## Background
Fly tyers wind thread round a hook to bind on feathers and fur. They need a fly-tying bobbin holder: a hand tool that carries the thread spool, guides the thread to the hook and keeps it taut. Ours is for keen amateurs and professionals who tie for hours and swap spools often. We expect to sell 5,000 a year.

## Goals
- Set the drag with the hand that holds the tool. The setting must stay where it is left and need under 10 N of thumb force with any spool.
- Thread drag stays between 0.3 and 2.5 N. On a 30 mm spool with a 7 mm bore, the user can at least double it.
- The tool hangs on its thread without paying out, with a full spool of up to 10 g.
- It spins true when hung: centre of mass within 0.5 mm of the thread's exit axis.
- Thread does not fray, even after years of daily use.

## Constraints
- Spools follow trade custom: 28 to 32 mm long, 20 to 25 mm over the flanges, bore 6.5 to 8 mm. They are changed without tools. Opening the holder to 33 mm must not bend it for good.
- The last 25 mm toward the hook is no thicker than 3.5 mm and takes 10 N sideways, the pull at which a common thread breaks.
- A threader needs a clear passage of 0.8 mm.
- Mass without spool: 18 to 35 g, so that it keeps the thread taut without tiring the hand.
- Length with a spool fitted: at most 140 mm, to fit a tool case.
- Damp hands, wax, head cement and acetone.
- Factory cost: at most €15.
- Our shop does sheet work, milling, grinding, turning, wire forming, brazing, laser welding and finishing. Regional suppliers offer mouldings, castings, heat treatment, plating, technical ceramics and hard-metal parts.

**Design reasoning**

## From spool friction to thread drag

The simplest brake is the spool's own bore, rubbing on whatever holds it. Two cones pressed into the bore ends also centre it. With cone force F, friction 0.25, bore radius 3.5 mm, wound radius 10 mm and a cone half angle of 27°:

pull = 2 × 0.25 × F × 3.5 / (10 × sin 27°) ≈ 0.39 F

So 0.3 to 2.5 N of drag asks for roughly 0.8 to 6.5 N on each cone. The other load cases are 10 N sideways at the tip, opening to 33 mm, and hanging: 24 g of tool plus 10 g of spool pull with 0.33 N.

## Choosing the layout

| Question | Option | At the brief's limits | Verdict |
|---|---|---|---|
| Holding the spool | Cylindrical pegs | A 6.4 mm peg has 1.6 mm of play in an 8 mm bore | Out |
| | Cones on two spring arms | Centre every bore; two like arms, half a turn apart, balance | Chosen |
| Setting the drag | Fixed arms | Drag changes only with the spool | Out |
| | Cross screw between the arms | Wide range, but needs the other hand | Out |
| | Slider that shortens the free arms | One thumb, no screw | Chosen |
| Thread exit | Bare steel tube | Cheapest, but thread can groove it | Out |
| | Alumina tube | 250 MPa at 10 N, too near the strength of a brittle part | Out |
| | Full-length carbide tube | Strong, but a long fine bore in carbide strains the €15 | Out |
| | Steel tube with a short carbide bush | Hard only where the thread turns | Chosen |

From the front, the order is tube, body, slider, spool. Tube and bush show 31.5 mm, the body is 23.5 mm long, and the spool's axis lies about 58 mm behind it. With a 25 mm flange the tool is about 125 mm long. Doubling the slider's stroke for finer setting would make it 143 mm, over the limit.

## Arms that are soft for one spool and firm for another

Each arm is one 1.2 mm stainless spring wire: root, straight run, outward bend, elbow, leg and eye. The cone tips stand 20.3 mm apart when the arms are free, so even a 28 mm spool is pressed. The legs lean inward 10°, and opening the arms takes part of that lean out, which brings the cones nearer to one axis.

The slider's guides move from 11 to 29 mm behind the body. The free arm, measured along the tool to the cone, shrinks from about 46 to 28 mm. I estimate that the force on a 30 mm spool rises from 1.7 to 4.4 N, and the drag from 0.7 to 1.7 N. Over all spools I estimate 0.4 to 2.1 N at a wound radius of 10 mm.

Stiffness goes with the fourth power of the wire's diameter. A 1.0 mm wire has 0.48 of the stiffness, so the lowest drag falls to 0.2 N and the tool unwinds as it hangs. A 1.4 mm wire has 1.85 times the stiffness and takes the highest drag to 3.9 N.

The worst wire stress comes from opening to 33 mm with the slider nearest the spool, at an estimated 7.6 N: 7.6 × 28 / 0.17 mm³ ≈ 1,250 MPa, or about 1,500 MPa on the inside of the bend there. Spring wire of this size has a tensile strength of about 1,800 MPa, but in stainless its elastic limit is only some 65 to 75% of that, so these arms may stay bent.

## A slider that stays put

The runs splay 1° each and press outward on two acetal guides, 1.4 mm in bore and 3 mm long. At a friction of 0.2 the friction angle is 11°, so the wires cannot drive the slider back. It stops on the body at one end. At the other, its flared mouths lie on the wires' outward bends over 40°, too steeply to wedge. The stroke is 18.2 mm.

## Keeping thread off soft edges

The thread turns twice: up to about 40° where it enters the slider, and sharply at the tip. An alumina eyelet and a carbide bush take those turns. Between them the thread runs straight through 1.7 mm holes in slider and body without touching them, then into the tube's rounded entry.

The tube is 2.4 mm across with a 1.2 mm bore. At the nose, 10 N × 31.5 mm / 1.27 mm³ ≈ 250 MPa. Hard-drawn 304 yields at 700 MPa or more.

## Fixing both ends of a spring wire

**Root.** It sits 9 mm deep in epoxy. A sideways push of 4 N on a foot twists it with 4 × 12.9 ≈ 52 N mm, or 2.6 MPa in the bond. The body is also crimped into a flat on the wire.

**Eye.** It is wound 0.3 mm smaller than the foot's hub and grips it. Springing it over a 13.2 mm rim would stress the wire to 190,000 × 0.6 × (1/5.95 − 1/7.2) ≈ 3,300 MPa. So the foot is split: the eye goes onto the open hub, and a pressed-in cap closes the groove.

## Pieces and how they are made

| Piece | No. | Material | Process | What it asks of the shape |
|---|---|---|---|---|
| Body | 1 | Stainless 304 | Turned, milled, tumbled, passivated | Ramps with the mill's radius; drilled holes of stock size |
| Tube | 1 | Stainless 304, hard-drawn | Sawn, ends turned, polished | Stock section; drilled socket for the bush |
| Tip bush | 1 | Tungsten carbide | Bought, lapped | Bonded, as the tube wall is thin |
| Eyelet | 1 | Alumina | Bought, polished | Pressed in, as acetal takes glue poorly |
| Slider | 1 | Acetal | Moulded, two side cores | Draft; grooves open toward the mould halves |
| Arm | 2 | Stainless spring steel 301 | Wire-formed, stress-relieved, root ground | Inside bend radius 2 mm |
| Foot | 2 | Stainless 304 | Turned, drilled, reamed, polished | Lead-in for the eye |
| Cap | 2 | Stainless 304 | Turned, polished | Spigot 0.04 mm over the bore |

The body is steel for its weight. In aluminium it would be about 7 g lighter, and the tool would fall below 18 g.

## Assembly order

1. Bond the tube into the body, then the bush into the tube.
2. Press the eyelet into the slider.
3. Push each arm's eye onto a foot and press in the cap.
4. Feed both roots through the slider; it cannot go on later.
5. Put epoxy in the root holes, line up the cones in a jig, seat the roots and crimp before the epoxy sets.
6. True each arm's splay to 0.2° on a gauge.

## Check against the brief

| Target | Verdict |
|---|---|
| Drag 0.3 to 2.5 N | Missed as a 32 mm spool runs down: estimate 0.4 to 2.1 N at a wound radius of 10 mm, but over 2.5 N below about 8 mm with the slider nearest the spool; drawing it toward the body cures that for the user, but before release the arms must change, so that their force depends less on the spool and the drag stays within 2.5 N from full spool to empty |
| Drag at least doubled | To be tested; estimate 2.6 times |
| Thumb force under 10 N, setting stays | Not shown; estimate 9.3 N with a 32 mm spool of 6.5 mm bore, over 10 N if friction passes 0.22, and tolerances can add to it; the new arms must press less on the guides near the body, and then be tested |
| Hangs without paying out | Missed with a full 28 mm spool of 8 mm bore and the slider against the body: the lowest drag, 0.4 N at a wound radius of 10 mm, falls to 0.33 N at 12 mm, no more than tool and spool pull with; the new arms must lift it |
| Centre of mass within 0.5 mm | Not shown: two-fold symmetry centres it as drawn, but 0.2° of splay moves a foot by 0.2 mm, and the tube has 0.05 mm of play in its seat; the tolerances have to be summed |
| No fraying | To be tested |
| Spool sizes, opening to 33 mm | Cones cover the bores; opening missed by estimate, as about 1,500 MPa is past the wire's elastic limit; the new arms must be stressed less, and lasting set tested on them |
| Tip under 3.5 mm for 25 mm | Met: 2.9 mm at most over 31.5 mm |
| 10 N at the tip | Tube has ample margin; its bond and the bush's are to be tested |
| 0.8 mm passage | Met: 1.0 mm at the narrowest |
| 18 to 35 g | Met: 24 g |
| 140 mm with spool | Met: about 125 mm |
| Damp, wax, head cement and acetone | Metals and acetal suit them; bonds to be tested, and the slider's friction with wax or cement on the wires |
| €15 | Not costed, which must be done before release; served by the short bush, identical arms and feet, and the moulded slider |

Two further weak spots remain. A slippery or very full 28 mm spool with an 8 mm bore may unwind with the slider against the body; pushing the slider toward the spool cures it. But a full spool must hold at every setting, so the new arms must also lift the lowest drag clear of 0.33 N at a wound radius of 12 mm. The other is open too: without a spool, the slider moves under only about 0.5 N at its far end. Its own weight cannot shift it, but a touch while changing spools can, so the new arms must hold it more firmly there. For the new arms, wire, free gap and stroke have to be worked out together and tried on real spools. From 0.33 to 2.5 N is a factor of 7.6. A spool that runs down from 12 to 6 mm takes 2 of it and the doubling another 2, which leaves 1.9 for the spread among spools and in friction; the spools alone now take 2.1 / 0.4 / 2.6 ≈ 2.0. The model below still has the arms described here; none of the changes asked of them is in it yet.

design.py (build123d, millimetres) builds the pieces and their assembly, and ends with product, the parts list, where each made piece names the folder of its shop programs. Its other words: bodies: what moves as one, the first standing still; joins: how the copies of a body hold; joints: a tree, each at 0 in the pose drawn; holds_by: the pair that keeps a setting, or hand, or load; flexible: thin and springy; stops: copies that meet at the end of a range; order: each copy with the way it comes from, and how far; show: about six seconds of the product at work; stands: false if it is held, hung or bolted down; set: formed after fitting; flexes: a piece that bends as the hinge; yearly: how many are made in a year; spec: the ratings, loads, sizes and flows of such a product; tolerances: datums, sizes and fits that matter, by piece.

FILE: design.py
"""Fly-tying bobbin holder: two spring arms press cones into a spool, and a slider sets the drag."""

from math import acos, cos, degrees, radians, sin, sqrt, tan

from build123d import *


# Body
BODY_D, BODY_L, BODY_T = 13, 23.5, 6
NOSE_D, NOSE_L = 3.4, 12
FLAT_L, RAMP_R = 15, 5
BEVEL_L, BEVEL_ANGLE = 1.8, 15
REAR_CHAMFER = 0.4
NOTCH_W, NOTCH_L = 2, 4  # one on each side
CRIMP_WALL, BLADE_W, BLADE_L = 0.8, 1, 2.4  # floor of each notch, and the blade that crimps it onto the arm's root
CRIMP_GRIP = 0.04  # the crimped hole is so much smaller than the root, all round
SEAT_D, SEAT_L, SEAT_MOUTH_D = 2.45, 12, 2.8  # flat-bottomed seat in which the tube is bonded
WAY_D, WAY_MOUTH_D = 1.7, 2.4  # way for the thread through slider and body, clear of it all round
ROOT_D, ROOT_PITCH, ROOT_L, ROOT_MOUTH_D = 1.25, 5.6, 9, 1.8  # blind holes in which the arms are bonded
DRILL_POINT = 118

# Tube
TUBE_D, TUBE_OUT = 2.4, 29.6
TUBE_BORE = 1.2
ENTRY_R, TUBE_LEAD = 0.3, 0.3  # rounded thread entry and lead-in for the seat
SOCKET_D, SOCKET_L = 1.75, 3.1  # drilled seat of the bush
TUBE_L = SEAT_L + TUBE_OUT

# Thread guides: a flanged hard-metal bush at the tip, and a plain ceramic eyelet where the thread turns into the slider
RIM_D, RIM_L, RIM_R = 2.9, 1.9, 0.55
SHANK_D, SHANK_L, SHANK_LEAD = 1.7, 3, 0.1  # bonded in the tube
TIP_BORE, MOUTH_R, THROAT_R = 1, 0.35, 0.2  # lapped passage and its rounded ends
EYELET_D, EYELET_BORE, EYELET_L, EYELET_R, EYELET_LEAD = 2.2, 1.2, 3, 0.3, 0.1
EYELET_PRESS = 0.08  # its seat is so much smaller; the thread draws it against the seat's floor

# Foot and cap: their two lips make the groove for the wire
FOOT_D, DISC_T, FOOT_L, FOOT_EDGE_R = 13.2, 3.6, 7, 0.4
CONE_BASE_D, CONE_TIP_D = 9, 5.5  # seats spool bores of 6.5 to 8
HUB_D, HUB_L, HUB_LEAD = 11, 1.1, 0.3  # shorter than the wire is thick, so that the cap bears on the eye
BORE_D, BORE_L, PILOT_D, PILOT_L = 4, 3, 3.8, 3.5  # reamed bore for the cap, and its drilled hole
SPIGOT_D, SPIGOT_L, SPIGOT_LEAD = 4.04, 2.8, 0.3  # pressed into that bore, 0.01 tight at the least

# Arm: lengths run from corner to corner, angles are from the tube's axis
WIRE_D, BEND_R = 1.2, 2.6
RUN_L, SHOULDER_L, LEG_L = 31, 17.5, 20
SPLAY, SHOULDER_ANGLE, LEG_LEAN = 1, 65, 10
EYE_WRAP = 320  # degrees of wire round the hub
EYE_GRIP = 0.3  # the eye is wound so much smaller than the hub, and springs tight on it; it is drawn free
KEY_DEPTH, KEY_L = 0.25, 3  # flat on the root, under the blade, that keeps the arm from turning or pulling out
EYE_R = (HUB_D - EYE_GRIP + WIRE_D) / 2
LIP_T = (DISC_T - WIRE_D) / 2

# Slider
SLIDER_W, SLIDER_L, SLIDER_T, SLIDER_R = 12.4, 12.5, 6, 0.4
SLIDER_DRAFT = 1
GRIPS, GRIP_PITCH, GRIP_R, GRIP_DEPTH, RIB_R = 5, 2.4, 0.5, 0.6, 0.6
GATE_D, GATE_H = 1.4, 0.1  # mark of the gate on the left side
GUIDE_D, GUIDE_L, GUIDE_SPAN = 1.4, 3, 6.9  # two straight wire guides, whose outer walls pinch the splayed wires
FLARE_R, FLARE_ANGLE = BEND_R - WIRE_D / 2, 40  # each guide's mouth has the curve of the knee, and stops on it
RELIEF_D, CORE_DRAFT = 1.6, 0.5  # clear hole above each guide
FLARE_L = FLARE_R * sin(radians(FLARE_ANGLE))
PINCH_L = SLIDER_L - FLARE_L  # from the slider's top to the lower end of the guides
STROKE = RUN_L - BEND_R * tan(radians(SHOULDER_ANGLE - SPLAY) / 2) - PINCH_L
SPREAD = 8  # degrees an arm bends: outward to let a spool in, inward until the knees meet

STANDING, HANGING = (Align.CENTER, Align.CENTER, Align.MIN), (Align.CENTER, Align.CENTER, Align.MAX)


def down(angle):
    """Unit vector that points down, and outward by the angle."""
    return Vector(sin(radians(angle)), 0, -cos(radians(angle)))


# Corners of the right arm, from the mouth of its hole
KNEE = down(SPLAY) * RUN_L
ELBOW = KNEE + down(SHOULDER_ANGLE) * SHOULDER_L
EYE = ELBOW + down(-LEG_LEAN) * LEG_L
EYE_PLANE = Plane(EYE, x_dir=-down(-LEG_LEAN), z_dir=down(-LEG_LEAN - 90))  # x up the leg, z toward the spool
NECK_L = sqrt((EYE_R + BEND_R) ** 2 - BEND_R**2)  # from the eye's centre to where the leg turns into it
NECK_ANGLE = degrees(acos(BEND_R / (EYE_R + BEND_R)))
NOTCH_X = (ROOT_PITCH + ROOT_D) / 2 + CRIMP_WALL
KEY_Z = NOTCH_L - BLADE_L / 2  # middle of the crimp
PINCH_X = ROOT_PITCH / 2 + PINCH_L * tan(radians(SPLAY))  # where a wire leaves the guide of the drawn-back slider
REAR_Z = 64.8  # the body's rear face above the floor


def point_length(d):
    """Length of a drill's point."""
    return d / 2 / tan(radians(DRILL_POINT / 2))


def make_body(crimped=True):
    """Rear face on z = 0, nose up."""
    with BuildPart() as body:
        with BuildSketch(Plane.XZ):
            with BuildLine():
                side = Polyline((NOSE_D / 2, BODY_L), (0, BODY_L), (0, 0), (BODY_D / 2 - REAR_CHAMFER, 0),
                                (BODY_D / 2, REAR_CHAMFER), (BODY_D / 2, BODY_L - NOSE_L))
                TangentArc(side @ 1, side @ 0, tangent=(0, 1))
            make_face()
        revolve(axis=Axis.Z)
        # thumb flats, each with a ramp at the nose and a bevel at the rear
        with BuildSketch(Plane.YZ):
            with BuildLine():
                flat = Polyline((BODY_D, FLAT_L + RAMP_R), (BODY_D, 0), (BODY_T / 2 - BEVEL_L * tan(radians(BEVEL_ANGLE)), 0),
                                (BODY_T / 2, BEVEL_L), (BODY_T / 2, FLAT_L))
                ramp = TangentArc(flat @ 1, (BODY_T / 2 + RAMP_R, FLAT_L + RAMP_R), tangent=(0, 1))
                Line(ramp @ 1, flat @ 0)
            make_face()
            mirror(about=Plane.YZ)
        extrude(amount=BODY_D, both=True, mode=Mode.SUBTRACT)
        # tube seat and thread way
        with Locations((0, 0, BODY_L)):
            CounterSinkHole(SEAT_D / 2, SEAT_MOUTH_D / 2, SEAT_L, counter_sink_angle=90)
        with Locations(-Plane.XY):
            CounterSinkHole(WAY_D / 2, WAY_MOUTH_D / 2, counter_sink_angle=90)
            # root holes
            with GridLocations(ROOT_PITCH, 0, 2, 1):
                CounterSinkHole(ROOT_D / 2, ROOT_MOUTH_D / 2, ROOT_L, counter_sink_angle=90)
        with Locations((0, 0, ROOT_L)), GridLocations(ROOT_PITCH, 0, 2, 1):
            Cone(ROOT_D / 2, 0, point_length(ROOT_D), align=STANDING, mode=Mode.SUBTRACT)
        # crimping notches
        with BuildSketch():
            with GridLocations(BODY_D, 0, 2, 1):
                SlotOverall(BODY_D - 2 * NOTCH_X, NOTCH_W)
        extrude(amount=NOTCH_L, mode=Mode.SUBTRACT)
        if crimped:
            # the blade dents each floor, and so closes the hole on the root and its flat
            with Locations((0, 0, KEY_Z)):
                with PolarLocations(NOTCH_X, 2):
                    Box(2 * KEY_DEPTH, BLADE_W, BLADE_L, mode=Mode.SUBTRACT)
                with PolarLocations(ROOT_PITCH / 2, 2):
                    Cylinder(ROOT_MOUTH_D / 2, BLADE_L)
            with BuildSketch(Plane.XY.offset(KEY_Z)):
                with PolarLocations(ROOT_PITCH / 2, 2):
                    Circle((WIRE_D - CRIMP_GRIP) / 2)
                Rectangle(ROOT_PITCH + WIRE_D - 2 * KEY_DEPTH - CRIMP_GRIP, BODY_T, mode=Mode.INTERSECT)
            extrude(amount=BLADE_L / 2, both=True, mode=Mode.SUBTRACT)
    return body.part


def make_tube():
    """Thread entry on z = 0."""
    with BuildPart() as tube:
        with BuildSketch(Plane.XZ) as wall:
            Polygon((TUBE_BORE / 2, 0), ((TUBE_D - TUBE_LEAD) / 2, 0), (TUBE_D / 2, TUBE_LEAD), (TUBE_D / 2, TUBE_L),
                    (SOCKET_D / 2, TUBE_L), (SOCKET_D / 2, TUBE_L - SOCKET_L),
                    (TUBE_BORE / 2, TUBE_L - SOCKET_L - point_length(SOCKET_D - TUBE_BORE)), align=None)
            fillet(wall.vertices().sort_by_distance((0, 0, 0))[0], ENTRY_R)
        revolve(axis=Axis.Z)
    return tube.part


def make_tip_bush():
    """The rim's shoulder on z = 0, shank down."""
    with BuildPart() as bush:
        Cylinder(RIM_D / 2, RIM_L, align=STANDING)
        fillet(bush.edges().sort_by(Axis.Z)[-1], RIM_R)
        chamfer(bush.edges().sort_by(Axis.Z)[0], (RIM_D - TUBE_D) / 2)
        Cylinder(SHANK_D / 2, SHANK_L, align=HANGING)
        chamfer(bush.edges().sort_by(Axis.Z)[0], SHANK_LEAD)
        Hole(TIP_BORE / 2)
        throat, mouth = bush.edges().filter_by(GeomType.CIRCLE).group_by(SortBy.RADIUS)[0].sort_by(Axis.Z)
        fillet(mouth, MOUTH_R)
        fillet(throat, THROAT_R)
    return bush.part


def make_eyelet():
    """Both ends alike, the lower one on z = 0."""
    with BuildPart() as eyelet:
        with BuildSketch(Plane.XZ) as wall:
            with Locations((EYELET_BORE / 2, 0)):
                Rectangle((EYELET_D - EYELET_BORE) / 2, EYELET_L, align=Align.MIN)
            fillet(wall.vertices().group_by(Axis.X)[0], EYELET_R)
            chamfer(wall.vertices().group_by(Axis.X)[-1], EYELET_LEAD)
        revolve(axis=Axis.Z)
    return eyelet.part


def make_foot():
    """The eye's middle on z = 0, cone up."""
    tip, hub = FOOT_L - DISC_T / 2, WIRE_D / 2 - HUB_L
    with BuildPart() as foot:
        with BuildSketch(Plane.XZ) as section:
            Polygon((0, hub), (HUB_D / 2 - HUB_LEAD, hub), (HUB_D / 2, hub + HUB_LEAD), (HUB_D / 2, WIRE_D / 2), (FOOT_D / 2, WIRE_D / 2),
                    (FOOT_D / 2, DISC_T / 2), (CONE_BASE_D / 2, DISC_T / 2), (CONE_TIP_D / 2, tip), (0, tip), align=None)
            fillet(section.vertices().filter_by(lambda v: v.X > HUB_D / 2 or v.X > 0 and v.Y > WIRE_D), FOOT_EDGE_R)
        revolve(axis=Axis.Z)
        with Locations(-Plane.XY.offset(hub)):
            CounterSinkHole(BORE_D / 2, BORE_D / 2 + SPIGOT_LEAD, BORE_L, counter_sink_angle=90)
            Hole(PILOT_D / 2, PILOT_L)
        with Locations((0, 0, hub + PILOT_L)):
            Cone(PILOT_D / 2, 0, point_length(PILOT_D), align=STANDING, mode=Mode.SUBTRACT)
    return foot.part


def make_cap():
    """The face that bears on the eye on z = 0, spigot up."""
    with BuildPart() as cap:
        Cylinder(FOOT_D / 2, LIP_T, align=HANGING)
        fillet(cap.edges().filter_by(GeomType.CIRCLE), FOOT_EDGE_R)
        Cylinder(SPIGOT_D / 2, SPIGOT_L, align=STANDING)
        chamfer(cap.edges().sort_by(Axis.Z)[-1], SPIGOT_LEAD)
    return cap.part


def make_arm():
    """The right arm, with the mouth of its hole at the origin."""
    with BuildPart() as arm:
        with BuildLine() as path:
            FilletPolyline((0, 0, ROOT_L), (0, 0, 0), KNEE, ELBOW, EYE + EYE_PLANE.x_dir * NECK_L, radius=BEND_R)
            with BuildLine(EYE_PLANE):
                JernArc((NECK_L, 0), (-1, 0), BEND_R, -NECK_ANGLE)
                CenterArc((0, 0), EYE_R, 90 - NECK_ANGLE, EYE_WRAP)
        with BuildSketch(Plane.XY.offset(ROOT_L)):
            Circle(WIRE_D / 2)
        sweep(path=path.wire())
        with Locations((WIRE_D - KEY_DEPTH, 0, KEY_Z)):
            Box(WIRE_D, WIRE_D, KEY_L, mode=Mode.SUBTRACT)
    return arm.part


def lower_holes():
    """In the slider, from below: the two wire guides with their flared mouths, and the seat of the eyelet."""
    with BuildPart() as guide:
        with BuildSketch(Plane.XZ):
            with BuildLine():
                flare = JernArc((GUIDE_D / 2, -PINCH_L), (0, -1), FLARE_R, FLARE_ANGLE)
                Polyline(flare @ 1, (0, -SLIDER_L), (0, GUIDE_L - PINCH_L), (GUIDE_D / 2, GUIDE_L - PINCH_L), flare @ 0)
            make_face()
        revolve(axis=Axis.Z)
    with BuildPart() as holes:
        with GridLocations(GUIDE_SPAN - GUIDE_D, 0, 2, 1):
            add(guide.part)
        with Locations((0, 0, -SLIDER_L)):
            Cylinder((EYELET_D - EYELET_PRESS) / 2, EYELET_L, align=STANDING)
    return holes.part


def upper_holes():
    """In the slider, from above: the reliefs over the guides, and the thread way over the eyelet."""
    with BuildPart() as holes:
        with BuildSketch(Plane.XY.offset(GUIDE_L - PINCH_L)):
            with GridLocations(GUIDE_SPAN - GUIDE_D, 0, 2, 1):
                Circle(RELIEF_D / 2)
        extrude(amount=PINCH_L - GUIDE_L, taper=-CORE_DRAFT)
        with BuildSketch(Plane.XY.offset(EYELET_L - SLIDER_L)):
            Circle(WAY_D / 2)
        extrude(amount=SLIDER_L - EYELET_L, taper=-CORE_DRAFT)
    return holes.part


def make_slider():
    """The face that meets the body on z = 0, the rest below."""
    with BuildPart() as slider:
        with BuildSketch(Plane.XZ):
            with Locations((0, -SLIDER_L / 2)):
                RectangleRounded(SLIDER_W, SLIDER_L, SLIDER_R)
        extrude(amount=SLIDER_T / 2, both=True, taper=SLIDER_DRAFT)
        # thumb grips on both faces
        with BuildSketch(Plane.YZ) as grips:
            with Locations((0, -SLIDER_L / 2)):
                Rectangle(SLIDER_T, SLIDER_L + 2)
                with GridLocations(SLIDER_T + 2 * (GRIP_R - GRIP_DEPTH), GRIP_PITCH, 2, GRIPS):
                    Circle(GRIP_R, mode=Mode.SUBTRACT)
            fillet(grips.vertices().filter_by(lambda v: -SLIDER_L < v.Y < 0 and abs(v.X) > SLIDER_T / 2 - 0.01), RIB_R)
        extrude(amount=SLIDER_W, both=True, mode=Mode.INTERSECT)
        with Locations((-SLIDER_W / 2, 0, -SLIDER_L / 2)):
            Cylinder(GATE_D / 2, 2 * GATE_H, rotation=(0, 90, 0))
        add([lower_holes(), upper_holes()], mode=Mode.SUBTRACT)
    return slider.part


if __name__ == "__main__":
    body, tube, bush, slider, eyelet = make_body(), make_tube(), make_tip_bush(), make_slider(), make_eyelet()
    arm, foot, cap = make_arm(), make_foot(), make_cap()
    roots = [Rot(0, 0, turn) * Pos(ROOT_PITCH / 2, 0, REAR_Z) for turn in (0, 180)]
    assembly = Compound(children=[
        Pos(0, 0, REAR_Z) * body,  # Body-1
        Pos(0, 0, REAR_Z + BODY_L - SEAT_L) * tube,  # Tube-1
        Pos(0, 0, REAR_Z + BODY_L + TUBE_OUT) * bush,  # Tip bush-1
        Pos(0, 0, REAR_Z) * slider,  # Slider-1
        Pos(0, 0, REAR_Z - SLIDER_L) * eyelet,  # Eyelet-1
        *[root * arm for root in roots],  # Arm
        *[root * EYE_PLANE.location * foot for root in roots],  # Foot
        *[root * EYE_PLANE.location * Pos(0, 0, -WIRE_D / 2) * cap for root in roots],  # Cap
    ])

SIDES = ((1, "right", 1), (2, "left", -1))
product = {
    "name": "Fly-tying bobbin holder",
    "yearly": 5000,
    "pieces": {
        "Body": {"folder": "body", "material": "stainless steel 304", "finish": "satin stainless steel", "set": True},
        # the tube is hard-drawn 304, yield 700 MPa or more; the stock grade has no temper
        "Tube": {"folder": "tube", "material": "stainless steel 304", "finish": "stainless steel"},
        "Tip bush": {"bought": "flanged tungsten carbide thread eyelet 1 x 1.7 x 4.9, bore and mouths lapped to Ra 0.1",
                     "material": "tungsten carbide", "finish": "black tungsten carbide", "grams": 0.2},
        "Eyelet": {"bought": "alumina thread eyelet 1.2 x 2.2 x 3, polished to Ra 0.2", "material": "ceramic", "finish": "white ceramic", "grams": 0.03},
        "Slider": {"folder": "slider", "material": "acetal (POM)", "finish": "black plastic"},
        "Arm": {"folder": "arm", "material": "stainless spring steel 301", "finish": "stainless steel", "flexible": True},
        "Foot": {"folder": "foot", "material": "stainless steel 304", "finish": "polished stainless steel"},
        "Cap": {"folder": "cap", "material": "stainless steel 304", "finish": "polished stainless steel"},
    },
    "bodies": {"frame": ["Body-1"], "slider": ["Slider-1", "Eyelet-1"], "right foot": ["Foot-1", "Cap-1"], "left foot": ["Foot-2", "Cap-2"]},
    "joins": [["Tube-1", "Body-1", "glue"], ["Tip bush-1", "Tube-1", "glue"], ["Eyelet-1", "Slider-1", "press"],
              # epoxy fills each root's hole from end to end, and the crimp is made before it sets
              ["Arm-1", "Body-1", "crimp"], ["Arm-1", "Body-1", "glue"], ["Arm-1", "Foot-1", "clamp"], ["Cap-1", "Foot-1", "press"],
              ["Arm-2", "Body-1", "crimp"], ["Arm-2", "Body-1", "glue"], ["Arm-2", "Foot-2", "clamp"], ["Cap-2", "Foot-2", "press"]],
    "joints": [
        # both wires press on the outer walls of their guides, so the slider stays where it is left;
        # they are drawn free, 0.15 into the wall, where they really give way and bring each foot in by 1
        {"name": "drag", "type": "slide", "on": "frame", "moves": "slider", "at": [0, 0, REAR_Z], "axis": [0, 0, -1],
         "range": [0, STROKE], "holds_by": ["Slider-1", "Arm-1"]},
        # an arm bends along its length and has no stop; pushing the slider down moves the hinge with its guide
        *[{"name": f"{side} arm", "type": "hinge", "on": "frame", "moves": f"{side} foot", "at": [way * PINCH_X, 0, REAR_Z - PINCH_L],
           "axis": [0, -way, 0], "range": [-SPREAD, SPREAD], "flexes": f"Arm-{n}"} for n, side, way in SIDES],
    ],
    # at the end of the stroke both flared mouths lie on the knees, too steeply to wedge
    "stops": [{"joint": "drag", "at": 0, "between": ["Slider-1", "Body-1"]},
              {"joint": "drag", "at": STROKE, "between": ["Slider-1", "Arm-1"]}],
    "order": [
        {"put": ["Body-1"]},
        {"put": ["Tube-1"], "from": [0, 0, 1], "travel": 30},
        {"put": ["Tip bush-1"], "from": [0, 0, 1], "travel": 5},
        {"group": "slider", "steps": [{"put": ["Slider-1"]}, {"put": ["Eyelet-1"], "from": [0, 0, -1], "travel": 5}]},
        # slider and arms go on together in a jig that holds the cones in line, and so turns the flats to the blades;
        # once the epoxy has set, each arm's splay is trued on a gauge to 0.2 deg
        {"put": ["@slider"], "from": [0, 0, -1], "travel": 5},
        *[{"group": f"{side} side", "steps": [
            {"put": [f"Foot-{n}"]},
            *[{"put": [f"{piece}-{n}"], "from": [-way * EYE_PLANE.z_dir.X, 0, -EYE_PLANE.z_dir.Z], "travel": 8} for piece in ("Arm", "Cap")]]}
          for n, side, way in SIDES],
        {"put": ["@right side"], "from": [0, 0, -1], "travel": 25},
        {"put": ["@left side"], "from": [0, 0, -1], "travel": 25},
    ],
    "show": [{"move": {"right arm": SPREAD, "left arm": SPREAD}, "seconds": 1.5},
             {"move": {"right arm": 0, "left arm": 0}, "seconds": 1.5},
             {"move": {"drag": STROKE}, "seconds": 1.5},
             {"move": {"drag": 0}, "seconds": 1.5}],
    "stands": False,
    # the eyelet's seat and both guides are formed by pins on one carrier
    "tolerances": {"Slider": {"features": [
        {"at": [0, 0, EYELET_L / 2 - SLIDER_L], "size": [-0.035, 0.035]},
        *[{"at": [way * (GUIDE_SPAN - GUIDE_D) / 2, 0, GUIDE_L / 2 - PINCH_L], "position": 0.1} for way in (1, -1)]]}},
    "spec": {"size": [39, 13.2, 120], "grams": 24,
             "loads": [{"on": "Tip bush-1", "newtons": 10, "way": [0, 1, 0]},  # a common thread at breaking
                       {"joint": "drag", "newtons": 10}]},
}
